**Kick-off: two-cylinder gas cabinet with exhaust and alarm**

Laboratories keep methane and hydrogen cylinders chained to a wall, where a leak goes unnoticed. We want a cabinet that houses two cylinders, extracts the air around them and raises an alarm on leaking gas. Volume is 400 a year; works cost should stay under €1,900.

**Contents**
- Two 40 litre cylinders, 219 to 232 mm across, up to 1450 mm high, 65 kg each. One person brings each in from the room floor without lifting it.
- Each stays put under a 250 N pull at two thirds of its height.
- Gauges can be read with the doors shut. Gas leaves through the left side in 6 or 6.35 mm tube.

**Room**
- Passes upright through a 2000 mm high doorway; at most 140 kg empty.
- At most 1050 mm of wall, mains plug included, and 650 mm from wall to foremost point, doors shut.
- Any door sweeps at most 500 mm beyond the closed front, opens at least 95 degrees, locks, and takes 100 N pushed against its stop at the free edge.

**Air and alarm**
- Exhaust into 125 mm round duct, EN 1506, at 60 m³/h or more.
- Alarm by 20% of the lower explosive limit (LEL), seen and heard, 75 dB(A) at 1 m, held until reset, with a contact for a shut-off valve.
- Electrical parts in the gas stream must be rated for it. Finger guarding to ISO 13857.
- 230 V through an IEC C14 inlet.

It stands in a dry room with a wall fit for anchors and is wiped with mild detergent. Fire-rated storage is not asked for.

We have a general metalworking shop: machining, welding, sheet work, tube work, assembly and painting. Regular suppliers cover castings, mouldings, pressings, extrusions, plating, glass, rubber, electronics and catalogue hardware.

## Design

**What the cylinders and the room demand**

A full cylinder weighs 65 × 9.81 = 638 N, so I design the floor for 1500 N with both in. I raise the 250 N restraint load to 300 N per cylinder, 600 N in all. The third load is a door pushed against its stop.

**Side by side, with the electrics on top**

Cylinders one behind the other would add at least 232 mm to a depth of 582 mm from the wall. That makes 814 mm against 650. Side by side, they fit a body 900 wide and 450 deep.

The electrics could stand beside the gas space, but a 150 mm bay would take the overall width from 924 to 1074 mm, over the limit. They go above a sealed partition instead. Methane and hydrogen rise, so the exhaust and detector also belong at the top, in a welded box that is the partition's only opening. Ordinary electrics then stay outside the gas stream.

One full-width door would sweep nearly 900 mm. Two doors sweep 434 mm, including the left door's meeting strip.

**Getting 65 kg over a 100 mm floor**

The floor pan is 3 mm steel on five 2 mm channels that stand on the ground. No floor span over a channel exceeds 100 mm between its legs. Half the 1500 N on one span gives 750 × 100 / 4 = 19 Nm, or 63 MPa over 200 mm of plate, against DC01's 140.

A folding ramp bridges the remaining height. Its slope is 290 mm long at 20 degrees. A 10 degree slope would be about 570 mm long and pull about 32 Nm on its pivots; this one pulls about 13 Nm with its rib. Folded, it clears a 232 mm cylinder by about 15 mm.

With a cylinder at mid-span, the bending moment is 638 × 290 / 4 = 46 Nm. Spread over 200 mm of 3 mm plate, that is 154 MPa. DC01 may yield at 140 MPa, so the ramp is S355.

With 981 N more for a person, the same strip would see 391 MPa and yield. So a rib of 3 mm S355 is welded under the middle of the slope and stands on the ground. It halves the span: 1619 × 145 / 4 = 59 Nm, or 196 MPa. Closing the 0.8 mm gap under its foot adds about 36 MPa, which makes 232. That holds on the treads. The hand hole leaves 90 mm of such a strip, where both loads together would reach about 420 MPa, so the hole must shrink or move.

Friction pivots hold the ramp at any angle. Three nested pairs of disc springs press each ear on a lining with 2860 N. At a friction of 0.4 and a mean radius of 9.5 mm, the two linings give 21.7 Nm, 1.7 times the ramp's pull. Single springs, at 1510 N, would give only 11.5 Nm, and a ramp that slips can hit a hand or foot. The price is effort: raising the ramp takes about 110 N at its hand hole.

**Holding the cylinders upright**

Each cylinder is strapped into a saddle 962 mm above the floor pan. The 2 mm holder bolts to two upright rails in 50 mm steps. With 300 N at each saddle, 135 mm inside the rails, the holder sees 40.5 Nm. Its section at the saddle root is about 530 mm³, which gives 76 MPa against 140.

Weight alone leaves hardly any margin against 600 N. The cabinet's estimated 122 kg, acting about 220 mm behind the front edge, balances about 250 N at strap height, and two full cylinders add about 380 N. Two brackets therefore anchor the top to the wall.

**Doors without visible hinges**

Each door is a 37 mm box of 1 mm skin and liner with 3 mm end caps. It turns on two pins 11 mm in from its side. A slotted stay stops it at 110 degrees.

At the stop the stay pulls on a 95 mm lever. The left door's edge is 451 mm from its pivot, so 100 N there becomes 100 × 451 / 95 = 475 N. The upper pin takes nearly all of the reaction; I use 500 N. On the 5.9 mm shank, 5 mm from the middle of the bush, that is 124 MPa; normalised C45 carries 340.

The left door latches itself on sprung pins at head and foot. The right door closes over its meeting strip and has a key-locking paddle latch. I buy the latch complete, because 400 a year would not repay our own die-casting tools.

Each door has a 5 mm toughened pane, with 250 × 414 mm visible, from 1137 to 1551 mm up. The tallest cylinders reach 1550 mm, so a window ending at 1437 would hide gauges near their valves. In a body 1800 mm tall, the window's 35 mm frame would run 35 mm into cap and brackets at the door's head. At 1850 mm, one step of the rails' holes more, it clears them by 14 mm.

**Air past the cylinders, then past the detector**

Each door has 45 slots of 20 × 4 mm, 6890 mm² in all. At 60 m³/h air enters at 2.4 m/s, so the intake should cost only about 10 Pa. The air rises through a guard, past the detector and through a 120 mm fan into a 124 mm collar, the male size for 125 duct.

The guard's 8 mm slots need 20 mm to the blades under ISO 13857; they have about 50. The fan is rated ATEX II 3G IIC and the detector head Ex d IIC.

The detector gives 4 to 20 mA. The board trips at 5.7 mA, which is 1.7 / 16 = 10.6% LEL. It holds the alarm, lights a red lamp, drives a sounder-beacon and switches the valve contact. A green button shows a healthy system and resets the alarm.

**Sheet steel, cut and folded**

A press tool at, say, €30,000 over five years adds €15 to a panel used once in each cabinet. Laser cutting and press-brake bending need no such tool. They ask for standard bend radii, corner reliefs and holes clear of the bends.

Coated DC01 suits a dry room and costs far less than stainless. There is about 7 m² of 1 mm panel; at 1.5 mm it would add 27 kg and take the cabinet to about 149 kg, over the limit.

Header and plinth get rolled 20 mm corners. Doors, header, plinth and the partition with its fan box are welded before powder coating. Stays and strikes are zinc plated, since pins slide on them. Pivot pins are turned. Glass, latch, plungers, fan, detector, power supply, sounder and fasteners are bought.

**Order of assembly**

1. Press in nuts and studs, weld the sub-assemblies, and coat.
2. Fit the ramp to the floor, rails and holder to the back, and fan, detector, supply and board to the partition. Wire the partition on the bench.
3. Join back, floor, partition and sides with rivets and adhesive sealant.
4. Screw on plinth and header from inside, then wire the bay from above.
5. Glaze and hang the doors; fit stays, catches and earth leads.
6. Fit roof and lid, then test earth, insulation, airflow and alarm.

The lid comes off with five screws, while duct and wall brackets stay in place.

**Check against the brief**

- Cylinder size: met where they stand. The saddle radius is 116 mm. The lowest stay pin is 1547 mm above the ramp's bridge; a tipped cylinder needs 1468 mm.
- Loading without lifting: to be tested, with effort and pivot friction. Ramp strength is met by calculation on the treads for a cylinder and a person together, 232 MPa against 355, but not at the hand hole. Near the floor the left track narrows to about 223 mm between door strike and pivot screw, so a 232 mm cylinder must pass there tilted on its rim.
- 250 N restraint: met by calculation for the holder, with the wall brackets anchored; to be tested as a whole.
- Gauges: not shown yet. The tallest cylinders reach 1550 mm and the windows 1551, but the gauges' places on the laboratories' regulators have to be checked against the windows.
- Tube outlets: met, two grommets with 12 mm bores.
- Doorway: met, 1890 mm against 2000.
- Mass: estimated 122 kg without flow switch and battery, to be weighed with them.
- Wall length: met, 924 mm over the cable gland, leaving 126 mm beyond it for the plug and its cable.
- Depth from wall: met, 582 mm to the beacon against 650.
- Doors: sweep 434 mm against 500, opening 110 degrees against 95, and lock, all met. The 100 N stop load is calculated here for the pivot pin only; to be tested.
- Duct: met, 124 mm. Airflow: estimated 70 m³/h, to be tested.
- Alarm level: set at 10.6% LEL, to be tested with gas. Red lamp, beacon, holding and valve contact: provided, to be tested. Sound: the unit is rated 90 dB; the level at 1 m is to be tested.
- Gas-stream ratings and C14 inlet: met.
- Finger guarding: met below the fan, 50 mm against 20. Above it, the grille's 6 mm slots lie about 10.2 mm from the blades against 10, to be measured.
- Cleaning: coated steel and glass suit mild detergent; to be tested.
- Works cost: not costed; it must be worked out against €1,900 before release.

Some weak spots remain. The right door must open first. Besides the ramp's strength at its hand hole, two needs are still missed. A blocked duct with the fan still turning is not sensed, so the duct needs a flow switch, rated for the gas stream and well above the fan's swirl, that sets off the alarm. Without mains there is neither exhaust nor alarm. A battery must carry the 24 V side, and the valve contact must cut the gas before it runs flat. The electrical bay is ordinary equipment and must stand outside any explosive zone. The detector needs a test with gas every six months.

**Still to do**

The model that follows lacks flow switch and battery; all points below hold up its release.

1. Shrink or move the ramp's hand hole, then test the ramp and its pivots loaded.
2. Add flow switch and battery, and test both. For the switch, its trip point, its place in the duct and an input on the board have to be worked out; for the battery, its running time, charger, cut-off and place in the bay.
3. Work out the works cost, and check the gauges' places against the windows.

design.py (build123d, millimetres) builds the pieces and their assembly, and ends with product, the parts list, where each made piece names the folder of its shop programs. Its other words: bodies: what moves as one, the first standing still; joins: how the copies of a body hold; joints: a tree, each at 0 in the pose drawn; after: joints that move first; holds_by: the pair that keeps a setting, or hand, or load; stops: copies that meet at the end of a range; loops: pins that close a linkage; followers: pushed along until they touch; springs: their two ends; order: each copy with the way it comes from, and how far; show: about six seconds of the product at work; along: threaded on before the wire is fixed; in_place: wound, tied or threaded where it sits; carries: the load of its use; yearly: how many are made in a year; spec: the ratings, loads, sizes and flows of such a product; harnesses: wires and cables with their ends, holds and runs, cut to length. Part 1 of 3:

FILE: design.py
"""Two-door cabinet for two 40 litre gas cylinders, with exhaust fan and gas alarm. The doors' faces lie on y = 0."""
import math
from build123d import *

# Body
WIDTH, BODY_DEPTH, HEIGHT, FRONT = 900, 450, 1850, 40
HALF, REAR = WIDTH / 2, FRONT + BODY_DEPTH
THIN, MID, THICK = 1, 2, 3  # sheet thicknesses; a bend's inside radius is one thickness unless another is given
# Cut edges are broken 0.2 before coating: small pieces are tumbled, the others pass a brushing machine as flat blanks; drawn square
CORNER, PLINTH, HEADER = 20, 85, 160
BACK_PLAY, TRAY_PLAY, WELD_PLAY = 1, 0.5, 0.5  # room for coats, sealant and the brake's scatter
BACK_Y = REAR - 2 * THIN - BACK_PLAY  # the back's inner face
TOP, SOFFIT = HEIGHT - THIN, HEIGHT - HEADER
FLANGE, TOP_FLANGE, TOP_FLANGE_X, SIDE_R, RELIEF = 35, 28, 380, 2, 1  # SIDE_R: the sides' inside bend radius
PORTS, PORT_Z, PORT_D = (215, 315), 1435, 16
RIVET_HOLE, M3_HOLE, M4_HOLE, M5_HOLE, M6_HOLE = 4.3, 3.4, 4.5, 6, 6.6  # the coat closes a rivet hole to 4.1
CLINCH_HOLE, SMALL_CLINCH_HOLE, SHOULDER_HOLE, GLAND_HOLE = 6.4, 5.4, 6.2, 12.2
SIDES, HANDS = (-1, 1), ("left", "right")

# Doors
GAP, DOOR_T, DOOR_Z, DOOR_TOP = 3, 37, PLINTH + 2.5, SOFFIT - 3.5
DOOR_H, LINER_Y = DOOR_TOP - DOOR_Z, DOOR_T - THIN
WINDOW_X, WINDOW_Z, WINDOW_W, WINDOW_H, WINDOW_R, REVEAL = 225, 1344, 250, 414, 18, 27  # up to the tallest cylinders' valves
VENT_Z, VENT_SLOT, VENT_PITCH, VENT_COUNT = 169, (20, 4), (30, 12), (9, 5)
LINER_VENT_Z, LINER_VENT_H = 200, 50
DOOR_RETURN, CAP_LEG, CAP_RIVET_Z, STAY_RIVET_Z = 28, 86, 71, 52
EDGE_RIVETS_X = (19.5, HALF - 14)
EDGE_RIVETS_Z = [CAP_RIVET_Z + k * (DOOR_H - 2 * CAP_RIVET_Z) / 4 for k in range(5)]
STRIP_X = (-32, 12)  # the left door's meeting strip
PANE, PANE_LAP, CHANNEL_WALL, CHANNEL_WEB, CHANNEL_GRIP, GLAZING_ROOM = 5, 12, 3, 3, 9, 9  # EPDM sponge, squeezed by a third
PANE_W, PANE_H, PANE_Y = WINDOW_W + 2 * PANE_LAP, WINDOW_H + 2 * PANE_LAP, DOOR_T - GLAZING_ROOM / 2
POST_D, POST_PITCH, SEAT_RIM, OPENING_RIM, RETAINER_RIM = 7.1, 160, 28, 25, 35
POST_X, POST_Z = ((size + POST_D) / 2 + CHANNEL_WEB for size in (PANE_W, PANE_H))
POSTS = [(s * POST_X, t * POST_PITCH / 2) for s in SIDES for t in SIDES] + [(s * POST_PITCH / 2, t * POST_Z) for s in SIDES for t in SIDES]
PIVOT_X, PIVOT_Y, PIVOT_NUT_D, PIVOT_NUT_L, THRUST_T, BUSH_D = HALF - 11, 18, 10.5, 6.5, 1.5, 8  # weld nuts M8, DIN 929
PIN_AF, PIN_HEAD, PIN_THREAD, PIN_THREAD_L, PIN_WASHER, PIN_D, PIN_L = 13, 5, 8, 11, 2, 5.9, 27
SWING = 110
STAY_DOOR, STAY_FRAME, STAY_W, STAY_SLOT, STAY_SHOULDER = (320, 60), (225, 75), 20, 8.3, 4
ANCHOR_L, ANCHOR_W, ANCHOR_H = 80, 44, 17
STAY_DROP = ANCHOR_H + STAY_SHOULDER
CATCH_X, CATCH_Y, CATCH_D, CATCH_THREAD, CATCH_GAP, CATCH_TRAVEL, KNOB_D, KNOB_H = 65, 72, 8, 26, 17, 8, 31, 29
STRIKE_W, STRIKE_H, STRIKE_TOE, STRIKE_SLOT, STRIKE_STUD = 50, 14, 7.5, (14, 9), 4
STRIKE_Y = (-25, -12, 14, 26, 50)  # the lip's toe, both ends of the land and both ends of the foot, from the catch's pin
STRIKE_HOLES = [(s * 15, 40) for s in SIDES]
BRACKET_W, BRACKET_PITCH = 60, 36
SEAL_W, SIDE_SEAL_T, CROSS_SEAL_T = 8, 4, 6  # soft foam of 5 kPa, free sizes; the doors squeeze them to 3 and 4

# Cylinder space
REBATE = 12.5  # the doors lap floor and partition by this
FLOOR_Z, CEILING = DOOR_Z + REBATE, DOOR_TOP - REBATE
DECK, PARTITION_H = CEILING + MID, 55
FIX_X, PLINTH_SCREWS, HEADER_SCREWS = HALF - 18, (22, 60), (1712, 1820)
SIDE_RIVETS = [(s * FIX_X, z) for s in SIDES for z in range(130, HEIGHT, 325)]
TRAY_RIVETS_X, TRAY_RIVET_Z = (-390, -130, 130, 390), (50, 1705)
CHANNELS_X, CHANNEL_W, CHANNEL_LIP, CHANNEL_L = range(-350, 351, 175), 100, 22, 420
RAIL_X, RAIL_W, RAIL_Z, RAIL_L, RAIL_PITCH = 335, 32, FLOOR_Z + 2, 1570, 50
TAB_Y, TAB_W, TAB_L, TAB_PLAY = -22, 10, 10, 1.6  # the rails' ends stand in floor and partition
RAIL_RIVETS, RAIL_HOLES = range(45, RAIL_L, 370), range(285, RAIL_L - 250, RAIL_PITCH)
HOLDER_Z, HOLDER_L, HOLDER_H, HOLDER_D, HOLDER_Y = RAIL_Z + 960, 704, 84, 75, BACK_Y - RAIL_W
CYLINDER_X, CYLINDER_R, SADDLE_R, SADDLE_ROOT = 200, 110, 116, 22  # 40 litre cylinders, 219 to 232 across
STRAP_W, STRAP_T, STRAP_X = 25, 1.5, 95
RAMP_Y, RAMP_RISE, RAMP_W, RAMP_BRIDGE, RAMP_L, RAMP_SLOPE, RAMP_FOLD, EAR_L = 112, 24, 660, 82, 290, 20, 120, 50
RAMP_R, HEEL_L, EAR_HOLE, HAND_HOLE, HAND_Y, TREAD, RAMP_RIB = 6, 50, 10.8, (110, 32), 60, (200, 250, 0.8), (600, 25)
LINING_D, LINING_T, RAMP_SHOULDER, DISCS, DISC_T = 28, 6, 16, 6, 1.1  # disc springs, 1.55 high when free and stacked in nested pairs, turned alternately, press each ear on its lining
LUG_X, DISC_PAIR = RAMP_W / 2 + LINING_T, 2 * (RAMP_SHOULDER - LINING_T - THICK) / DISCS
WALL_X, WALL_GAP, WALL_PITCH = 300, 50, 30
LID_D, LID_GAP, RIB_H, RIB_X = 250, 1, 20, HALF - TOP_FLANGE - 6  # the lid comes off alone, with duct and wall brackets in place
ROOF_SIDE = [(s * (HALF - 16), LID_D + t * 30) for s in SIDES for t in SIDES]
ROOF_FRONT = [(x, 16) for x in (-WALL_X, 0, WALL_X)]
ROOF_REAR = [(s * WALL_X + t * WALL_PITCH / 2, BACK_Y - 15) for s in SIDES for t in SIDES]

# Paddle latch, a bought die-cast unit; its sizes count from the middle of the pan, on the door's face
LATCH_X, LATCH_Z = 75, 865
PAN_W, PAN_H, PAN_T, PAN_R, POCKET_W, POCKET_H, POCKET_R, FINGER_DEPTH = 90, 110, 3, 4, 70, 87, 5, 12
CROWN_R, CROWN_X, CROWN_H = 220, 3, 6
PADDLE_X, PADDLE_H, LOCK_X, LOCK_Z, LOCK_HEAD = (-32, 14), 86, -5, -29, 15
PAN_WALL, PAN_POST, WELL_DEPTH, WELL_END, WELL_Z = 2.5, 9, 21.5, 9, (-36, -14)
CUP_W, CUP_H, CUP_R = POCKET_W + 2 * PAN_WALL, POCKET_H + 2 * PAN_WALL, POCKET_R + PAN_WALL
PADDLE_BACK, BOSS_W, BOSS_Y, HINGE_X, HINGE_Y, HINGE_D, HINGE_FIT = -1, 12, 9, -26, 3.5, 4, 0.02
LOCK_D, PLUG_D, LOCK_SEAT, LOCK_L, CAM_L, CAM_W, CAM_T = 12, 9, -4.5, 20, 19.5, 10, 2
LEVER_D, LEVER_Y, ARM_D, ARM_Y, PULL = 6, 22, 5, 11, 34.7  # the paddle's lever pushes the bolt's arm
BOLT_T, BOLT_Y, TAIL_W, THROW = 10, (46, 61), 6, 10
ARM_X, LEVER_SLOT, BOLT_AXIS = HINGE_X + (LEVER_D + ARM_D) / 2, LEVER_D + ARM_D + THROW, sum(BOLT_Y) / 2
NOSE_X, NOSE_Y, NOSE_LAND, NOSE_BEVEL, SHOULDER_X, TAIL_X = -70.5, DOOR_T + THICK + 0.6, 1, 12.5, 6, 43
GUIDE_X, GUIDE_D, GUIDE_SCREWS, TAP_DEPTH = (-48, 38), 30, [(x, s * 40) for x in (-28, 24) for s in SIDES], 9
SPRING_WIRE, SPRING_D, SPRING_L = 1.2, 16, GUIDE_X[1] - MID - SHOULDER_X  # 44 long when free

# Alarm and exhaust
DEVICE_Z, LAMP_X, BUTTON_X, DEVICE_HOLE = 1770, 200, 280, 19.2
SOUNDER_D = 84
SOUNDER_SCREW, SOUNDER_SPIGOT = 30, 16
FAN_AT, FAN_S, FAN_T, FAN_PITCH, FAN_BORE, FAN_FLANGE, FAN_HUB = (0, 330), 120, 38, 105, 115.6, 5, 54
FAN_HOLES = [(s * FAN_PITCH / 2, t * FAN_PITCH / 2) for s in SIDES for t in SIDES]
GRILLE_SLOT, GRILLE_PITCH = 6, 8.5  # keeps fingers out of the fan
DUCT_D, DUCT_PROUD, SEAM = 124, 40, 0.2  # male end for 125 round duct, EN 1506
BOX_Y, BOX_W, BOX_D, BOX_H, BOX_R, BOX_RIM, BOX_MOUTH = 290, 150, 250, 80, 10, 5, (130, 210)  # inside sizes of the fan box
BOX_TOP = DECK + BOX_H
FAN_Z, DUCT_Z = BOX_TOP - FAN_T, BOX_TOP + MID
GUARD_SLOT, GUARD_PITCH, GUARD_COUNT = (60, 8), (66, 12), (2, 17)  # 50 from the blades, where ISO 13857 asks 20
GUARD_HOLES = [(s * 50, t * 114) for s in SIDES for t in SIDES]
BAY_VENT_Z = (1750, 1825)  # slots in the back air the electrical bay
DETECTOR_AT, GLAND_AT, SUPPLY_AT, SUPPLY_SCREW = (0, 215), (45, 215), (320, 130), 27.5
INLET_Y, INLET_CUT, REMOTE_Y = 140, (27.5, 47.5), 80  # a gland beside the inlet takes the cable to a gas shut-off valve
BOARD_AT, BOARD_W, BOARD_D, BOARD_T, BOARD_POST, BOARD_POST_D = (200, 150), 110, 80, 1.6, 10, 4.2
BOARD_HOLES = [(s * (BOARD_W / 2 - 5), t * (BOARD_D / 2 - 5)) for s in SIDES for t in SIDES]
TERMINAL_PITCH, TERMINAL_X, TERMINAL_Y = 5.08, 22, 33
TERMINALS = {"supply": (0.5, 1, 2), "fan": (-0.5, 1, 3), "detector": (-1.5, 1, 3), "sounder": (-1, -1, 2), "lamp": (0, -1, 2), "button": (1, -1, 4),
             "remote": (1.5, 1, 3)}  # column, row, poles
BUTTON_TABS = [(-4.75, 0), (4.75, 0), (0, 4.75), (0, -4.75)]  # contact and light

# Wiring: mains keeps to the right of the supply's terminals, 24 V to their left and in front
DEVICE_L, DEVICE_TAB, SPIGOT_L, DETECTOR_NECK = 30, 7, 6, 16
INLET_L, INLET_TAB, INLET_POLE = 24, 8, 7
INLET_ROWS = {"earth": -15.5, "fuse": -11.5, "switch in": 10, "switch out": 18}  # heights of its 4.8 tabs
POLES, POLE_X, POLE_Z, POLE_PITCH = ("L", "N", "PE", "0V", "+24V"), 32, 15, 7.62  # the supply's screw terminals
CABLE_D, GLAND_L, SHEATH_END = 5.1, 22, 15  # cable 3 x 0.5 in both glands; its sheath ends this far past the last tie
BARRIER_L, BARRIER_H, BARRIERS_W, COVER_CATCH = 14, 10, len(POLES) * POLE_PITCH + 1, 6
FAN_OUTLET = (42, 24)  # across the fan and above its intake
EARTH_Y, EARTH_PITCH = 235, 30  # each lead has a stud of its own
TOOTHED_T, RING_T, RING_BITE = 0.6, 0.8, 0.2  # a toothed washer lies under each ring; its teeth and the nut's sink into the copper
EARTH_ROW = {name: (320 + EARTH_PITCH * k, EARTH_Y) for k, name in enumerate(("supply", "lid", "side"))}  # on the partition
SIDE_EARTH = {name: (EARTH_Y - EARTH_PITCH * k, 1780) for k, name in enumerate(("partition", "inlet"))}  # on the right side
LID_EARTH, BOND_AT, DOOR_EARTH_Z = (330, 180), (395, 110), 1580  # the doors' studs stand beside the window frames
BLADE_W, BLADE_T, BLADE_ROOT, BLADE_L, BLADE_RISE = 6.3, 0.8, 8, 10, 45  # the lid's earth tab
TIE_ARM, BRIDGE_H, BRIDGE_W, TIE_FOOT, TIE_STUD = 13, 5.5, 8, 2, 4  # tie anchors
DECK_TIES = {"mains": (358, 190, -90), "feed": (260, 228, 90), "fan": (135, 228, 90), "detector": (125, 205, -90), "sounder": (32, 75, 90), "sounder block": (145, 80, 90),
             "lamp": (LAMP_X, 80, 180), "button": (248, 74, -90), "remote block": (268, 150, 0), "remote": (355, REMOTE_Y, -90)}  # x, y and the way to the stud
FLANGE_TIE, WALL_TIE = (70, 195), (222, DECK + 42)  # on the fan box's top (x, y) and side (y, z)

UP, DOWN, OUT, IN, WEST, EAST = (0, 0, 1), (0, 0, -1), (0, -1, 0), (0, 1, 0), (-1, 0, 0), (1, 0, 0)
BASE, HANG = (Align.CENTER, Align.CENTER, Align.MIN), (Align.CENTER, Align.CENTER, Align.MAX)


def sin(angle):
    return math.sin(math.radians(angle))


def cos(angle):
    return math.cos(math.radians(angle))


def about(centre, points):
    return [(centre[0] + u, centre[1] + v) for u, v in points]


def at(x, y, z, axis=UP):
    return Plane((x, y, z), z_dir=axis).location


def upright(y):
    """The plane at y, with x across and z up; it faces the front."""
    return Plane.XZ.offset(-y)


def folded(t, *points):
    """Section of a folded sheet, which lies left of the line through the points. A third number is that corner's radius."""
    face = [Vector(*p[:2]) for p in points]
    left = [(b - a).normalized().rotate(Axis.Z, 90) for a, b in zip(face, face[1:])]
    back = [p + (a + b) * (t / (1 + a.dot(b))) for p, a, b in zip(face, left[:1] + left, left + left[-1:])]
    turns = [1 if a.cross(b).Z > 0 else -1 for a, b in zip(left, left[1:])]
    with BuildSketch() as section:
        Polygon(*face, *back[::-1], align=None)
        for point, turn, near, far in zip(points[1:], turns, face[1:], back[1:]):
            radius = point[2] if len(point) > 2 else 2 * t if turn > 0 else t
            fillet(section.vertices().sort_by_distance(near)[0], radius)
            fillet(section.vertices().sort_by_distance(far)[0], radius - turn * t)
    return section.sketch


def block(plane, u, v, depth, radius=0, mode=Mode.ADD):
    """A rectangle over the ranges u and v, extruded from the plane."""
    with BuildSketch(plane) as outline:
        with Locations((sum(u) / 2, sum(v) / 2)):
            Rectangle(u[1] - u[0], v[1] - v[0])
        if radius:
            fillet(outline.vertices(), radius)
    extrude(outline.sketch, depth, mode=mode)


def span(size, middle=0):
    return middle - size / 2, middle + size / 2


def pierce(plane, d, points, reach=THICK):
    """Holes through the sheet that lies at the plane."""
    with BuildSketch(plane) as holes:
        with Locations(*points):
            Circle(d / 2)
    extrude(holes.sketch, reach, both=True, mode=Mode.SUBTRACT)


def handed(part, side):
    return part if side > 0 else part.mirror(Plane.YZ)


def turned(*outline):
    with BuildPart() as part:
        with BuildSketch(Plane.XZ):
            Polygon(*outline, align=None)
        revolve(axis=Axis.Z)
    return part.part


def ring(d, bore, low, high):
    return turned((bore / 2, low), (d / 2, low), (d / 2, high), (bore / 2, high))


# ---------------------------------------------------------------- body
def make_side(side):
    """Origin: on the floor, under the outer face."""
    bend = SIDE_R + THIN
    notch = bend + RELIEF
    with BuildPart() as panel:
        extrude(folded(THIN, (-FLANGE, FRONT), (0, FRONT, bend), (0, REAR, bend), (-FLANGE, REAR)), TOP - notch, dir=UP)
        extrude(upright(FRONT + notch) * folded(THIN, (0, 0), (0, TOP, bend), (-TOP_FLANGE, TOP)), BODY_DEPTH - 2 * notch, dir=IN)
        pierce(upright(FRONT), M5_HOLE, [(FIX_X - HALF, z) for z in PLINTH_SCREWS + HEADER_SCREWS])
        pierce(upright(REAR), RIVET_HOLE, [(x - HALF, z) for x, z in SIDE_RIVETS if x > 0])
        pierce(Plane.XY.offset(TOP), CLINCH_HOLE, [(x - HALF, y) for x, y in ROOF_SIDE if x > 0])
        if side < 0:
            pierce(Plane.YZ, PORT_D, [(y, PORT_Z) for y in PORTS])
        else:
            block(Plane.YZ, span(INLET_CUT[0], INLET_Y), span(INLET_CUT[1], DEVICE_Z), -THIN, 1, Mode.SUBTRACT)
            pierce(Plane.YZ, 5, [*SIDE_EARTH.values()])
            pierce(Plane.YZ, GLAND_HOLE, [(REMOTE_Y, DEVICE_Z)])
    return handed(panel.part, side)


def make_back():
    """Origin: the middle of the outer face's lower edge."""
    with BuildPart() as panel:
        block(Plane.XZ, span(WIDTH - 6 * THIN), (0, TOP - 3 * THIN), THIN)
        extrude(Plane.YZ * folded(THIN, (0, 0), (0, TOP), (-TOP_FLANGE, TOP)), HALF - FLANGE, both=True)
        pierce(Plane.XZ, RIVET_HOLE, SIDE_RIVETS + BACK_RIVETS + FLOOR_RIVETS)
        pierce(Plane.XY.offset(TOP), CLINCH_HOLE, about((0, -BACK_Y - THIN), ROOF_REAR))
        with BuildSketch(Plane.XZ):
            with Locations(*[(s * WINDOW_X, z) for s in SIDES for z in BAY_VENT_Z]), GridLocations(VENT_PITCH[0], 0, VENT_COUNT[0], 1):
                SlotOverall(*VENT_SLOT)
        extrude(amount=THIN, mode=Mode.SUBTRACT)
    return panel.part


def tray(t, height, rivet_z, screws_z, catch_x):
    """Fits between sides and back, with its flanges standing up from z = 0."""
    x, near, far = HALF - THIN - TRAY_PLAY, FRONT + THIN, BACK_Y
    with BuildPart() as pan:
        extrude(Plane.YZ * folded(t, (near, height), (near, 0), (far, 0), (far, height)), x - 2 * t, both=True)
        extrude(upright(near + 2 * t) * folded(t, (-x, height), (-x, 0), (x, 0), (x, height)), far - near - 4 * t, dir=IN)
        pierce(upright(far), RIVET_HOLE, [(u, rivet_z) for u in TRAY_RIVETS_X])
        pierce(upright(near), M5_HOLE, [(s * FIX_X, z) for s in SIDES for z in screws_z])
        pierce(Plane.XY, STRIKE_STUD, about((catch_x, CATCH_Y), STRIKE_HOLES))
        with BuildSketch():
            with Locations(*[(s * (RAIL_X - (RAIL_W - MID) / 2), far + TAB_Y) for s in SIDES]):
                Rectangle(MID + TAB_PLAY, TAB_W + TAB_PLAY)
        extrude(amount=t, mode=Mode.SUBTRACT)
    return pan.part


def make_floor():
    """Lies on its face, as it is folded."""
    return tray(THICK, FLOOR_Z, FLOOR_Z - TRAY_RIVET_Z[0], [FLOOR_Z - z for z in PLINTH_SCREWS], CATCH_X)


def grille():
    with BuildSketch() as slots:
        for row in range(-6, 7):
            with Locations((0, row * GRILLE_PITCH)):
                SlotCenterToCenter(round(2 * math.sqrt(((FAN_BORE - GRILLE_SLOT) / 2) ** 2 - (row * GRILLE_PITCH) ** 2)), GRILLE_SLOT)
    return slots.sketch


def make_partition():
    """Keeps gas from the electrics: it opens only into the fan box. Its corners are welded shut, and polyurethane
    adhesive sealant fills its rim, the rails' slots and the threads through it; seams and beads are not drawn"""
    with BuildPart() as pan:
        add(tray(MID, PARTITION_H, TRAY_RIVET_Z[1] - CEILING, [HEADER_SCREWS[0] - CEILING], -CATCH_X))
        block(Plane.XY, span(BOX_MOUTH[0]), span(BOX_MOUTH[1], BOX_Y), MID, 4, Mode.SUBTRACT)
        pierce(Plane.XY, SMALL_CLINCH_HOLE, about((0, BOX_Y), GUARD_HOLES))
        pierce(Plane.XY, M3_HOLE, SUPPLY_HOLES)
        pierce(Plane.XY, BOARD_POST_D, about(BOARD_AT, BOARD_HOLES))
        pierce(Plane.XY, 5, [*EARTH_ROW.values()] + [(s * BOND_AT[0], BOND_AT[1]) for s in SIDES])
        pierce(Plane.XY, TIE_STUD, [tie_stud(name)[:2] for name in DECK_TIES])
    return pan.part


def make_floor_channel():
    x, z = CHANNEL_W / 2, FLOOR_Z - THICK - MID
    with BuildPart() as channel:
        extrude(Plane.XZ * folded(MID, (-x - CHANNEL_LIP, z), (-x, z), (-x, 0), (x, 0), (x, z), (x + CHANNEL_LIP, z)), CHANNEL_L / 2, both=True)
    return channel.part


def fascia(height, screws_z):
    with BuildPart() as band:
        extrude(folded(THIN, (FLANGE - HALF, FRONT), (-HALF, FRONT), (-HALF, 0, CORNER), (HALF, 0, CORNER), (HALF, FRONT), (HALF - FLANGE, FRONT)), height, dir=UP)
        pierce(upright(FRONT), CLINCH_HOLE, [(s * FIX_X, z) for s in SIDES for z in screws_z])
    return band.part


def make_plinth():
    return fascia(PLINTH, PLINTH_SCREWS)


def make_header():
    height, z = TOP - SOFFIT, DEVICE_Z - SOFFIT
    with BuildPart() as header:
        add(fascia(height, [v - SOFFIT for v in HEADER_SCREWS]))
        block(Plane.XY.offset(height), span(2 * TOP_FLANGE_X), (0, THIN), -2 * THIN, mode=Mode.SUBTRACT)
        extrude(Plane.YZ * folded(THIN, (TOP_FLANGE, height), (0, height), (0, 0)), TOP_FLANGE_X, both=True)
        for s in SIDES:
            block(Plane.XY.offset(height), span(2, s * (TOP_FLANGE_X + 1)), (0, THIN), -3 * THIN, mode=Mode.SUBTRACT)  # bend reliefs
        pierce(Plane.XY.offset(height), CLINCH_HOLE, ROOF_FRONT)
        pierce(Plane.XZ, DEVICE_HOLE, [(LAMP_X, z), (BUTTON_X, z)])
        pierce(Plane.XZ, SOUNDER_SPIGOT + 0.4, [(0, z)])
        pierce(Plane.XZ, M4_HOLE, [(s * SOUNDER_SCREW, z) for s in SIDES])
    return header.part


def make_pivot_plate():
    """Closes the plinth's top and the header's underside."""
    with BuildPart() as plate:
        with BuildSketch(Plane.XY) as outline:
            with Locations((0, (FRONT - WELD_PLAY) / 2)):
                Rectangle(WIDTH - 2 * THIN - WELD_PLAY, FRONT - 2 * THIN - WELD_PLAY)
            fillet(outline.vertices().group_by(Axis.Y)[0], CORNER - THIN)
            fillet(outline.vertices().group_by(Axis.Y)[-1], 2)
        extrude(amount=THICK)
        pierce(Plane.XY, PIVOT_NUT_D, [(s * PIVOT_X, PIVOT_Y) for s in SIDES])
    return plate.part


def roof_panel(depth, corner):
    """Its rib hangs from the edge on y = 0."""
    with BuildPart() as panel:
        with BuildSketch() as outline:
            with Locations((0, depth / 2)):
                Rectangle(WIDTH, depth)
            fillet(outline.vertices().group_by(Axis.Y)[-1], corner)
        extrude(amount=THIN)
        block(Plane.XY, span(2 * RIB_X + 4), (0, 3 * THIN), THIN, mode=Mode.SUBTRACT)  # bend reliefs
        extrude(Plane.YZ * folded(THIN, (depth / 2, THIN), (0, THIN), (0, THIN - RIB_H)), RIB_X, both=True)
    return panel.part


def make_roof():
    with BuildPart() as roof:
        add(Pos(0, LID_D + LID_GAP) * roof_panel(REAR - LID_D - LID_GAP, 2))
        pierce(Plane.XY, M5_HOLE, ROOF_SIDE[1::2] + ROOF_REAR)
        pierce(Plane.XY, DUCT_D + 2, [FAN_AT])
    return roof.part


def make_lid():
    with BuildPart() as lid:
        add(Location((0, LID_D, 0), (0, 0, 180)) * roof_panel(LID_D, CORNER))
        pierce(Plane.XY, M5_HOLE, ROOF_SIDE[::2] + ROOF_FRONT)
        pierce(Plane.XY, 5, [LID_EARTH])
    return lid.part


def bracket(width, high, out, leg_d, leg_holes, foot_d=0, foot_holes=()):
    """An angle with its outer corner on the x axis: the leg stands up, the foot points to +y."""
    with BuildPart() as angle:
        extrude(Plane.YZ * folded(THICK, (0, high), (0, 0), (out, 0)), width / 2, both=True)
        fillet(angle.edges().filter_by(Axis.Y).group_by(Axis.Z)[-1] + angle.edges().filter_by(Axis.Z).group_by(Axis.Y)[-1], 5)
        pierce(Plane.XZ, leg_d, leg_holes)
        if foot_holes:
            pierce(Plane.XY, foot_d, foot_holes)
    return angle.part


def make_wall_bracket():
    out = REAR + WALL_GAP - ROOF_REAR[0][1]
    return bracket(54, 40, out + 12, 9, [(0, 25)], M5_HOLE, [(s * WALL_PITCH / 2, out) for s in SIDES])  # for an M8 wall anchor


def seal(length, thickness):
    with BuildPart() as strip:
        Box(length, SEAL_W, thickness, align=BASE)
    return strip.part


def make_side_seal():
    return seal(DOOR_H - 1, SIDE_SEAL_T)


def make_cross_seal():
    return seal(WIDTH - 2 * FLANGE, CROSS_SEAL_T)


# ---------------------------------------------------------------- restraint and ramp
def make_rail():
    """Open toward +x, with its foot on y = 0."""
    x = RAIL_W / 2
    with BuildPart() as rail:
        extrude(folded(MID, (x, 0), (-x, 0), (-x, -RAIL_W), (x, -RAIL_W)), RAIL_L, dir=UP)
        block(Plane.YZ.offset(-x), span(TAB_W, TAB_Y), (-TAB_L, RAIL_L + TAB_L), MID)
        pierce(Plane.XZ, RIVET_HOLE, [(0, z) for z in RAIL_RIVETS])
        pierce(upright(-RAIL_W), M6_HOLE, [(0, z) for z in RAIL_HOLES])
    return rail.part


def make_holder():
    """The slots' edges are brushed round before coating, for the webbing."""
    z = HOLDER_H / 2
    with BuildPart() as holder:
        extrude(Plane.YZ * folded(MID, (-HOLDER_D, -z), (0, -z), (0, z), (-HOLDER_D, z)), HOLDER_L / 2, both=True)
        pierce(Plane.XY, 2 * SADDLE_R, [(s * CYLINDER_X, -SADDLE_ROOT - SADDLE_R) for s in SIDES], z)
        fillet(holder.edges().filter_by(Axis.Z).group_by(Axis.Y)[0], 8)
        pierce(Plane.XZ, M6_HOLE, HOLDER_BOLTS)
        with BuildSketch(Plane.XZ):
            with Locations(*[(s * CYLINDER_X + t * STRAP_X, 0) for s in SIDES for t in SIDES]):
                SlotCenterToCenter(STRAP_W + 1, 6, rotation=90)
        extrude(amount=MID, mode=Mode.SUBTRACT)
    return holder.part


def make_strap():
    """Webbing that takes a round turn through the holder's slots and is closed by its cam buckle, set to a cylinder's size; drawn as one closed loop"""
    front = -SADDLE_ROOT - 2 * CYLINDER_R
    with BuildPart() as strap:
        with BuildSketch() as loop:
            with BuildLine():
                Polyline((-STRAP_X, -10), (-STRAP_X, 0), (STRAP_X, 0), (STRAP_X, -10), (CYLINDER_R, front + CYLINDER_R))
                ThreePointArc((CYLINDER_R, front + CYLINDER_R), (0, front), (-CYLINDER_R, front + CYLINDER_R))
                Line((-CYLINDER_R, front + CYLINDER_R), (-STRAP_X, -10))
            inside = make_face()
            offset(amount=STRAP_T)
            add(inside, mode=Mode.SUBTRACT)
        extrude(amount=STRAP_W / 2, both=True)
        block(upright(-MID), span(2 * STRAP_X), span(STRAP_W), STRAP_T)  # the turn, in front of the web
        block(upright(front + 1), span(44), span(STRAP_W + 8), 12, 4)  # buckle
        block(upright(front - 11), (-16, 10), span(STRAP_W - 4), 3, 3)  # its thumb lever
    return strap.part


def ramp_slope():
    """The underside of the slope, with its origin at the lip and y uphill."""
    return Plane((0, -RAMP_BRIDGE - RAMP_L * cos(RAMP_SLOPE), -RAMP_RISE - RAMP_L * sin(RAMP_SLOPE)), EAST, (0, -sin(RAMP_SLOPE), cos(RAMP_SLOPE)))


def make_ramp():
    """As let down, about its pivot. Friction holds it at any angle; folded, it leans past the pivot and stands on the heels of its ears."""
    x, z, heel = RAMP_W / 2, -RAMP_RISE, RAMP_FOLD - 90
    lip = tuple(ramp_slope().origin)[1:]
    touch = (RAMP_RISE * cos(heel), RAMP_RISE * sin(heel))
    bend = RAMP_R + THICK
    root = z + bend
    with BuildPart() as ramp:
        extrude(Plane.YZ * folded(THICK, lip, (-RAMP_BRIDGE, z, RAMP_R), (0, z)), x - bend, both=True)
        fillet(ramp.edges().filter_by(lambda edge: abs(edge.length - THICK) < 0.01).sort_by(Axis.Y)[:2], 15)
        extrude(Plane.XZ * folded(THICK, (-x, root + 1), (-x, z, bend), (x, z, bend), (x, root + 1)), EAR_L, dir=OUT)
        with BuildSketch(Plane.YZ.offset(-x), Plane.YZ.offset(x - THICK)) as ear:
            Polygon((-EAR_L, root), (0, root), (12, root + 2), touch, (touch[0] - HEEL_L * sin(heel), touch[1] + HEEL_L * cos(heel)), (-EAR_L, 0), align=None)
            fillet(ear.vertices().sort_by(Axis.Y)[-1], 4)
        extrude(amount=THICK)
        pierce(Plane.YZ, EAR_HOLE, [(0, 0)], x)
        block(Plane.XY.offset(z), span(STRIKE_W + 12, -CATCH_X), (CATCH_Y + STRIKE_Y[0] - 2 - RAMP_Y, 10), THICK, 4, Mode.SUBTRACT)  # room for the strike
        with BuildSketch(ramp_slope()):
            with Locations((0, HAND_Y)):
                SlotOverall(*HAND_HOLE)
        extrude(amount=THICK, mode=Mode.SUBTRACT)
    return ramp.part


def make_ramp_rib():
    """Welded under the middle of the slope. With the ramp let down, its leg stands upright, with its foot level with the lip."""
    middle, (width, flange) = RAMP_L / 2, RAMP_RIB
    leg = middle * sin(RAMP_SLOPE)
    with BuildPart() as rib:
        extrude(Plane.YZ * folded(THICK, (middle + flange, 0), (middle, 0), (middle - leg * sin(RAMP_SLOPE), -leg * cos(RAMP_SLOPE))), width / 2, both=True)
    return rib.part


def make_ramp_lug():
    return bracket(36, RAMP_RISE + 16, 30, 8.2, [(0, RAMP_RISE)])


# ---------------------------------------------------------------- doors, with the origin under the meeting gap
def make_door_skin(side):
    with BuildPart() as skin:
        extrude(folded(THIN, (GAP / 2 + DOOR_RETURN, LINER_Y), (GAP / 2, LINER_Y), (GAP / 2, 0), (HALF, 0, CORNER), (HALF, LINER_Y), (HALF - DOOR_RETURN, LINER_Y)), DOOR_H, dir=UP)
        with BuildSketch(Plane.XZ):
            with Locations((WINDOW_X, WINDOW_Z - DOOR_Z)):
                RectangleRounded(WINDOW_W, WINDOW_H, WINDOW_R)
            with Locations((WINDOW_X, VENT_Z - DOOR_Z)), GridLocations(*VENT_PITCH, *VENT_COUNT):
                SlotOverall(*VENT_SLOT)
            if side > 0:
                with Locations((LATCH_X, LATCH_Z - DOOR_Z)):
                    RectangleRounded(CUP_W + 1.6, CUP_H + 1.6, CUP_R)
        extrude(amount=-THIN, mode=Mode.SUBTRACT)
        pierce(upright(LINER_Y), RIVET_HOLE, [(x, z) for x in EDGE_RIVETS_X for z in EDGE_RIVETS_Z])
    return handed(skin.part, side)


def make_door_cap(side):
    """Closes one door's foot and, turned over, the other's head. Its leg takes liner and brackets."""
    ends = (GAP / 2 + DOOR_RETURN + 4, HALF - DOOR_RETURN - 4)
    with BuildPart() as cap:
        with BuildSketch() as outline:
            with Locations((GAP / 2 + THIN + WELD_PLAY / 2, THIN)):
                Rectangle(HALF - GAP / 2 - 2 * THIN - WELD_PLAY, LINER_Y - 2 * THIN - WELD_PLAY, align=Align.MIN)
            fillet(outline.vertices().group_by(Axis.X)[-1].sort_by(Axis.Y)[0], CORNER - THIN)
            fillet(outline.vertices().group_by(Axis.X)[0] + outline.vertices().group_by(Axis.Y)[-1].sort_by(Axis.X)[-1:], 1.5)
        extrude(amount=THICK)
        block(Plane.XY, (ends[0] - THICK, ends[1] + THICK), (LINER_Y - 3 * THICK, LINER_Y), THICK, mode=Mode.SUBTRACT)  # bend reliefs
        extrude(Plane.YZ.offset(ends[0]) * folded(THICK, (THIN, 0), (LINER_Y, 0), (LINER_Y, CAP_LEG)), ends[1] - ends[0], dir=(1, 0, 0))
        pierce(Plane.XY, BUSH_D, [(PIVOT_X, PIVOT_Y)])
        pierce(upright(LINER_Y), RIVET_HOLE, CAP_RIVETS)
    return handed(cap.part, side)


def make_liner(side):
    with BuildPart() as liner:
        block(Plane.XZ, (GAP / 2 + 2 * THIN, HALF - 4 * THIN), (0, DOOR_H), -THIN, 2)
        with BuildSketch(Plane.XZ):
            with Locations((WINDOW_X, WINDOW_Z - DOOR_Z)):
                RectangleRounded(WINDOW_W + 2 * OPENING_RIM, WINDOW_H + 2 * OPENING_RIM, 5)
            with Locations((WINDOW_X, LINER_VENT_Z - DOOR_Z)), GridLocations(VENT_PITCH[0], 0, VENT_COUNT[0], 1):
                SlotOverall(LINER_VENT_H, VENT_SLOT[0], rotation=90)
            if side > 0:
                with Locations((LATCH_X, LATCH_Z - DOOR_Z)):
                    add(latch_holes())
        extrude(amount=-THIN, mode=Mode.SUBTRACT)
        pierce(Plane.XZ, RIVET_HOLE, [(x, z) for x in EDGE_RIVETS_X for z in EDGE_RIVETS_Z])
        pierce(Plane.XZ, RIVET_HOLE, CAP_RIVETS + [(x, DOOR_H - z) for x, z in CAP_RIVETS])
        pierce(Plane.XZ, 5, [(BOND_AT[0], DOOR_EARTH_Z - DOOR_Z)])
    return handed(liner.part, side)


def make_meeting_strip():
    """The right door shuts on it, and the latch bolt catches behind it."""
    with BuildPart() as strip:
        block(Plane.XZ, STRIP_X, (REBATE + GAP, DOOR_H - REBATE - GAP), -THICK, 4)
        pierce(Plane.XZ, RIVET_HOLE, [(-EDGE_RIVETS_X[0], z) for z in EDGE_RIVETS_Z])
    return strip.part


def band(width, height, radius, depth):
    """A strip rolled round an opening of these sizes, with its welded seam at -y."""
    x, y, r = width / 2 + THIN, height / 2 + THIN, radius + THIN
    with BuildPart() as strip:
        extrude(folded(THIN, (SEAM / 2, -y), (x, -y, r), (x, y, r), (-x, y, r), (-x, -y, r), (-SEAM / 2, -y)), depth, dir=UP)
    return strip.part


def make_reveal():
    return band(WINDOW_W, WINDOW_H, WINDOW_R, REVEAL - THIN)


def window_frame(t, rim, hole):
    with BuildPart() as frame:
        with BuildSketch():
            RectangleRounded(WINDOW_W + 2 * rim, WINDOW_H + 2 * rim, 10)
            RectangleRounded(WINDOW_W, WINDOW_H, WINDOW_R, mode=Mode.SUBTRACT)
        extrude(amount=t)
        pierce(Plane.XY, hole, POSTS)
    return frame.part


def make_window_seat():
    return window_frame(THIN, SEAT_RIM, POST_D)


def make_retainer():
    return window_frame(MID, RETAINER_RIM, M4_HOLE)


def make_pane():
    with BuildPart() as pane:
        Box(PANE_W, PANE_H, PANE)
    return pane.part


def glazing_outline():
    """Section of the sponge channel, about the middle of the pane's edge."""
    outer, inner = PANE / 2 + CHANNEL_WALL, PANE / 2
    return [(CHANNEL_WEB, -outer), (CHANNEL_WEB, outer), (-CHANNEL_GRIP, outer), (-CHANNEL_GRIP, inner),
            (0, inner), (0, -inner), (-CHANNEL_GRIP, -inner), (-CHANNEL_GRIP, -outer)]


def make_glazing(edge):
    """Mitred to one edge of the pane."""
    with BuildPart() as channel:
        with BuildSketch(Plane.YZ):
            Polygon(*glazing_outline(), align=None)
        extrude(amount=edge, both=True)
        for s in SIDES:
            split(bisect_by=Plane((s * edge / 2, 0, 0), z_dir=(-s, 1, 0)))
    return channel.part


def make_pivot_pin():
    """Screwed through plinth or header into the door's bush; its shoulder lies on z = 0, and the thread runs out inside the lock washer."""
    r, tip = PIN_THREAD / 2, PIN_D / 2
    with BuildPart() as pin:
        with BuildSketch():
            RegularPolygon(PIN_AF / 2, 6, major_radius=False)
        extrude(amount=-PIN_HEAD)
        add(turned((0, 0), (r, 0), (r, PIN_THREAD_L - r + tip), (tip, PIN_THREAD_L), (tip, PIN_L - 1), (tip - 1, PIN_L), (0, PIN_L)))
    return pin.part


def stay_reach(swing):
    """From the stay's pin on the door to its pin under the partition."""
    door = Vector(STAY_DOOR[0] - PIVOT_X, STAY_DOOR[1] - PIVOT_Y).rotate(Axis.Z, swing)
    return Vector(STAY_FRAME[0] - PIVOT_X, STAY_FRAME[1] - PIVOT_Y) - door


def make_stay():
    near, far = stay_reach(0).length - 3, stay_reach(SWING).length - 0.15
    with BuildPart() as stay:
        with BuildSketch():
            SlotCenterPoint((far / 2 + 1, 0), (far + 2, 0), STAY_W)
            SlotCenterPoint(((near + far) / 2, 0), (far, 0), STAY_SLOT, mode=Mode.SUBTRACT)
            Circle(STAY_SLOT / 2, mode=Mode.SUBTRACT)
        extrude(amount=THICK)
    return stay.part


def make_stay_anchor():
    """Welded under the partition by both legs, it spreads the pull of a door at its stop."""
    y = ANCHOR_W / 2
    with BuildPart() as anchor:
        extrude(Plane.YZ * folded(THICK, (-y, ANCHOR_H), (-y, 0), (y, 0), (y, ANCHOR_H)), ANCHOR_L / 2, both=True)
        pierce(Plane.XY, SHOULDER_HOLE, [(0, 0)])
    return anchor.part


def door_bracket(rivet_z, hole, out):
    return bracket(BRACKET_W, rivet_z + 15, out + 14, RIVET_HOLE, [(s * BRACKET_PITCH / 2, rivet_z) for s in SIDES], hole, [(0, out)])


def make_stay_bracket():
    return door_bracket(STAY_RIVET_Z - REBATE - STAY_DROP, SHOULDER_HOLE, STAY_DOOR[1] - DOOR_T)


def make_catch_bracket():
    return door_bracket(CAP_RIVET_Z - REBATE - CATCH_RISE + THICK, 16.4, CATCH_Y - DOOR_T)


def make_strike():
    """As the left door shuts, a catch's pin rides up the lip and drops into the slot; the seals hold it against the slot's front edge."""
    toe, crest, brow, heel, end = STRIKE_Y
    with BuildPart() as strike:
        extrude(Plane.YZ * folded(MID, (end, MID), (heel, MID), (brow, STRIKE_H), (crest, STRIKE_H), (toe, STRIKE_TOE)), STRIKE_W / 2, both=True)
        ends = strike.edges().filter_by(lambda edge: abs(edge.length - MID) < 0.01).sort_by(Axis.Y)
        fillet(ends[:2] + ends[-2:], 3)
        with BuildSketch():
            with Locations((0, (STRIKE_SLOT[1] - CATCH_D) / 2)):
                SlotOverall(*STRIKE_SLOT)
        extrude(amount=STRIKE_H, mode=Mode.SUBTRACT)
        pierce(Plane.XY, M4_HOLE, STRIKE_HOLES)
    return strike.part


# ---------------------------------------------------------------- paddle latch, bought complete: handle in front of the door, bolt behind it
def crown(low, high):
    """The bowed face that the paddle shares with the pan's rails, between two heights."""
    with BuildPart() as bow:
        with Locations((CROWN_X, CROWN_R - CROWN_H, low)):
            Cylinder(CROWN_R, high - low, align=BASE)
    return bow.part


def latch_holes():
    with BuildSketch() as holes:
        with Locations(*GUIDE_SCREWS):
            Circle(M4_HOLE / 2)
        with Locations((ARM_X + THROW / 2, 0)):
            SlotOverall(ARM_D + THROW + 4, ARM_D + 3)
    return holes.sketch


def make_latch_pan():
    with BuildPart() as pan:
        block(Plane.XZ, (PAN_R - PAN_W / 2, PADDLE_X[1]), span(PAN_H), CROWN_H)
        add(crown(*span(PAN_H)), mode=Mode.INTERSECT)
        for s in SIDES:
            split(bisect_by=Plane((0, -PAN_T, s * PAN_H / 2), z_dir=(0, 1, -s)))  # bevels on the bows
        block(Plane.XZ, span(PAN_W), span(PAN_H), PAN_T, PAN_R)
        block(Plane.XZ, span(CUP_W), span(CUP_H), -FINGER_DEPTH - PAN_WALL, CUP_R)
        block(Plane.XZ, (-CUP_W / 2, WELL_END + PAN_WALL), (-CUP_H / 2, WELL_Z[1] + PAN_WALL), -WELL_DEPTH - PAN_WALL, CUP_R)
        with BuildSketch(upright(FINGER_DEPTH)):  # posts for the four screws
            with Locations(*GUIDE_SCREWS):
                Circle(PAN_POST / 2)
        extrude(amount=FINGER_DEPTH - LINER_Y)
        block(upright(FINGER_DEPTH), span(POCKET_W), span(POCKET_H), FINGER_DEPTH + CROWN_H, POCKET_R, Mode.SUBTRACT)
        block(upright(WELL_DEPTH), (-POCKET_W / 2, WELL_END), WELL_Z, WELL_DEPTH, POCKET_R, Mode.SUBTRACT)  # room for the lock
        block(upright(WELL_DEPTH), (LOCK_X - CAM_L + 1, LOCK_X + CAM_W), (-PAN_H / 2, LOCK_Z), WELL_DEPTH - FINGER_DEPTH - PAN_WALL, mode=Mode.SUBTRACT)  # and for its cam
        with BuildSketch(upright(FINGER_DEPTH)):  # its ends stop the lever at rest and the bolt's arm when drawn
            with Locations((HINGE_X + (LEVER_SLOT - LEVER_D) / 2, 0)):
                SlotOverall(LEVER_SLOT, LEVER_D + 2)
        extrude(amount=-PAN_WALL, mode=Mode.SUBTRACT)
        pierce(Plane.XY, HINGE_D - HINGE_FIT, [(HINGE_X, HINGE_Y)], CUP_H / 2)
        pierce(upright(LINER_Y), 4, GUIDE_SCREWS, TAP_DEPTH)
    return pan.part


def make_paddle():
    with BuildPart() as paddle:
        block(upright(PADDLE_BACK), PADDLE_X, span(PADDLE_H), CROWN_H)
        block(upright(BOSS_Y), (PADDLE_X[0], PADDLE_X[0] + BOSS_W), span(PADDLE_H), BOSS_Y - PADDLE_BACK)
        fillet(paddle.edges().filter_by(Axis.Y).group_by(Axis.X)[0], POCKET_R)
        add(crown(*span(PADDLE_H)), mode=Mode.INTERSECT)
        add(at(HINGE_X, 0, 0, IN) * ring(LEVER_D, 0, BOSS_Y, LEVER_Y))  # lever
        add(at(LOCK_X, 0, LOCK_Z, IN) * ring(LOCK_D, 0, PADDLE_BACK, LOCK_SEAT + LOCK_L))  # the lock's barrel
        pierce(Plane.XY, HINGE_D + 0.2, [(HINGE_X, HINGE_Y)], PADDLE_H)
        pierce(upright(-CROWN_H), LOCK_HEAD + 0.4, [(LOCK_X, LOCK_Z)], CROWN_H + LOCK_SEAT)
        pierce(Plane.XZ, PLUG_D + 0.1, [(LOCK_X, LOCK_Z)], LOCK_L)
    return paddle.part


def make_lock_plug():
    """Unlocked: a quarter turn brings its cam down behind the pan's floor, which blocks the paddle. Plug and screwed-on cam are drawn as one"""
    with BuildPart() as plug:
        add(collared(PLUG_D, 0, LOCK_L + 0.2, LOCK_HEAD, 1.5))
        Box(1.6, 7, LOCK_L, mode=Mode.SUBTRACT)  # keyway
        block(Plane.XY.offset(-LOCK_L - 0.2), (-CAM_L, CAM_W / 2), span(CAM_W), -CAM_T, 4.9)
    return plug.part


def make_latch_bolt():
    """Bevelled nose, and shoulder and tail for the spring; greased where it rubs. Its arm, a pressed-in steel pin, is drawn as one with it"""
    (near, far), head, tail = BOLT_Y, GUIDE_X[0] - THROW - 2.5, span(TAIL_W, BOLT_AXIS)
    with BuildPart() as bolt:
        with BuildSketch():
            Polygon((NOSE_X, NOSE_Y), (head, NOSE_Y), (head, near), (SHOULDER_X, near), (SHOULDER_X, tail[0]), (TAIL_X, tail[0]), (TAIL_X, tail[1]),
                    (SHOULDER_X, tail[1]), (SHOULDER_X, far), (NOSE_X + NOSE_BEVEL, far), (NOSE_X, NOSE_Y + NOSE_LAND), align=None)
        extrude(amount=BOLT_T / 2, both=True)
        fillet(bolt.edges().filter_by(Axis.Z).filter_by(lambda edge: edge.is_interior), 2)
        add(at(ARM_X, 0, 0, IN) * ring(ARM_D, 0, ARM_Y, near))
    return bolt.part


def make_bolt_guide():
    """Clamps the pan from behind; the bolt runs in a window of each flange."""
    (left, right), y = GUIDE_X, DOOR_T + GUIDE_D
    with BuildPart() as guide:
        extrude(folded(MID, (left, y), (left, DOOR_T), (right, DOOR_T), (right, y)), CUP_H / 2, both=True)
        fillet(guide.edges().filter_by(Axis.X).group_by(Axis.Y)[-1], 8)
        extrude(upright(DOOR_T) * latch_holes(), -MID, mode=Mode.SUBTRACT)
        block(Plane.YZ.offset(left), span(BOLT_Y[1] - BOLT_Y[0] + 0.5, BOLT_AXIS), span(BOLT_T + 0.5), MID, mode=Mode.SUBTRACT)
        block(Plane.YZ.offset(right), span(TAIL_W + 0.5, BOLT_AXIS), span(BOLT_T + 0.5), -MID, mode=Mode.SUBTRACT)
    return guide.part


def make_latch_spring():
    return ring(SPRING_D, SPRING_D - 2 * SPRING_WIRE, 0, SPRING_L)

# ---------------------------------------------------------------- exhaust and board
def make_fan_box():
    """Welded all round to partition and collar flange. It holds fan and detector, and is on the fan's suction side."""
    with BuildPart() as box:
        add(band(BOX_W, BOX_D, BOX_R, BOX_H))
        pierce(Plane.YZ.offset(BOX_W / 2), TIE_STUD, about((-BOX_Y, -DECK), [tie_stud("wall")[1:]]))
    return box.part


def make_collar_flange():
    """The fan box's top."""
    with BuildPart() as flange:
        block(Plane.XY, span(BOX_W + 2 * BOX_RIM), span(BOX_D + 2 * BOX_RIM, BOX_Y), MID, BOX_R + BOX_RIM)
        extrude(Pos(FAN_AT) * grille(), MID, mode=Mode.SUBTRACT)
        pierce(Plane.XY, SMALL_CLINCH_HOLE, about(FAN_AT, FAN_HOLES))
        pierce(Plane.XY, 20.4, [DETECTOR_AT])  # M20 x 1.5 detector port
        pierce(Plane.XY, GLAND_HOLE, [GLAND_AT])
        pierce(Plane.XY, TIE_STUD, [tie_stud("flange")[:2]])
    return flange.part


def make_guard():
    """Unscrews from below, for fan and detector."""
    with BuildPart() as guard:
        with BuildSketch():
            RectangleRounded(BOX_W, BOX_D, BOX_R)
            with GridLocations(*GUARD_PITCH, *GUARD_COUNT):
                SlotOverall(*GUARD_SLOT, mode=Mode.SUBTRACT)
        extrude(amount=MID)
        pierce(Plane.XY, M4_HOLE, GUARD_HOLES)
    return guard.part


def make_collar_tube():
    return ring(DUCT_D, DUCT_D - 2 * THIN, 0, HEIGHT + DUCT_PROUD - DUCT_Z)


def make_board():
    with BuildPart() as board:
        block(Plane.XY, span(BOARD_W), span(BOARD_D), BOARD_T)
        pierce(Plane.XY, 3.2, BOARD_HOLES)
    return board.part


def terminal(name, pole):
    """Where a terminal block's pole, counted from 0, stands on the board."""
    column, row, poles = TERMINALS[name]
    return column * TERMINAL_X - row * (pole - (poles - 1) / 2) * TERMINAL_PITCH, row * TERMINAL_Y


# ---------------------------------------------------------------- bought parts
def make_screw(d, length, head, high):
    return turned((0, -length), (0.4 * d, -length), (d / 2, 0.1 * d - length), (d / 2, 0), (head / 2, 0), (head / 2, 0.3 * high), (0.3 * head, high), (0, high))


def make_nut(d, flats, high):
    with BuildPart() as nut:
        with BuildSketch():
            RegularPolygon(flats / 2, 6, major_radius=False)
            Circle(d / 2, mode=Mode.SUBTRACT)
        extrude(amount=high)
    return nut.part


def make_flange_nut(d, flats, high, flange):
    with BuildPart() as nut:
        add(make_nut(d, flats, high))
        add(ring(flange, d, 0, 1))
    return nut.part


def make_weld_nut():
    with BuildPart() as nut:
        add(make_nut(PIN_THREAD, 14, PIVOT_NUT_L))
        add(ring(PIVOT_NUT_D, PIN_THREAD, -0.9, 0))
    return nut.part


def make_gland():
    """Its seal is drawn closed on the cable."""
    with BuildPart() as gland:
        add(make_nut(6.5, 15, 3.5))
        add(turned((3.25, -8), (6, -8), (6, 5.5), (8.35, 5.5), (8.35, 16), (6, GLAND_L), (CABLE_D / 2, GLAND_L), (CABLE_D / 2, 8), (3.25, 8)))
    return gland.part


def make_rivet(grip):
    return turned((0, -grip - 4), (2.2, -grip - 4), (2.9, -grip - 1.5), (2, -grip), (2, 0), (4.2, 0), (4.2, 0.6), (2, 1.5), (0, 1.5))


def make_shoulder_screw(d, length, head, high, thread_l):
    r = d / 2 - 1
    return turned((0, -thread_l), (r, -thread_l), (r, 0), (d / 2, 0), (d / 2, length), (head / 2, length), (head / 2, length + high), (0, length + high))


def make_disc_spring():
    """As squeezed, about its middle."""
    z = (DISC_PAIR - DISC_T) / 2
    return turned((10, -z), (10, DISC_T - z), (5.1, z), (5.1, z - DISC_T))


def make_tread():
    with BuildPart() as tread:
        Box(*TREAD, align=BASE)
    return tread.part


def collared(d, bore, length, head, high):
    """A sleeve that hangs from a collar on z = 0: clinch nut, bush, threaded barrel."""
    return turned((bore / 2, -length), (d / 2, -length), (d / 2, 0), (head / 2, 0), (head / 2, high), (bore / 2, high))


def make_grommet():
    return turned((6, -4), (7.5, -4), (9.5, -THIN), (PORT_D / 2, -THIN), (PORT_D / 2, 0), (10.5, 0), (10, 1.5), (6, 1.5))


def make_catch_body():
    with BuildPart() as body:
        add(make_nut(CATCH_D + 0.1, 19, 8))
        add(ring(16, CATCH_D + 0.1, -CATCH_THREAD, 0))
    return body.part


def make_catch_pin():
    """Pulled and given a quarter turn, it stays back."""
    tip, low, r = -CATCH_THREAD - CATCH_TRAVEL, 8.3, KNOB_D / 2
    return turned((0, tip), (3.2, tip), (CATCH_D / 2, tip + 0.8), (CATCH_D / 2, low), (9.5, low), (9.5, low + 10), (r, low + 17), (r, low + 22), (9.5, low + KNOB_H), (0, low + KNOB_H))


def make_sounder_base():
    with BuildPart() as base:
        add(collared(SOUNDER_SPIGOT, 0, SPIGOT_L, SOUNDER_D, 7))  # its leads leave through the spigot, clear of the sheet's edge
        pierce(Plane.XY, 4, [(s * SOUNDER_SCREW, 0) for s in SIDES], 6.5)
    return base.part


def make_sounder_horn():
    with BuildPart() as horn:
        add(ring(SOUNDER_D - 4, 0, 7, 24))
        with Locations((0, 0, 15)), PolarLocations(SOUNDER_D / 2 - 2, 3, start_angle=205):
            Box(8, 20, 2.5, mode=Mode.SUBTRACT)  # sound slots
        with Locations((0, 0, 24)):
            Box(8, 8, 2, align=BASE)  # flash lamp
        pierce(Plane.XY.offset(24), 4, [(25, 0)])
    return horn.part


def make_sounder_lens():
    with BuildPart() as lens:
        add(ring(SOUNDER_D - 8, 0, 24, 42))
        fillet(lens.edges().sort_by(Axis.Z)[-1], 2)
        offset(amount=-1.5, openings=lens.faces().sort_by(Axis.Z)[0])
    return lens.part


def panel_device(head, high, tabs):
    with BuildPart() as device:
        add(collared(19, 0, DEVICE_L, head, high))
        fillet(device.edges().sort_by(Axis.Z)[-1], 1.5)
        with Locations(*[(x, y, -DEVICE_L) for x, y in tabs]):
            Box(0.8, 2.8, DEVICE_TAB, align=HANG)  # tabs
    return device.part


def make_button_body():
    with BuildPart() as body:
        add(panel_device(24, 9, BUTTON_TABS))
        pierce(Plane.XY.offset(9), 17.2, [(0, 0)], 6.5)
    return body.part
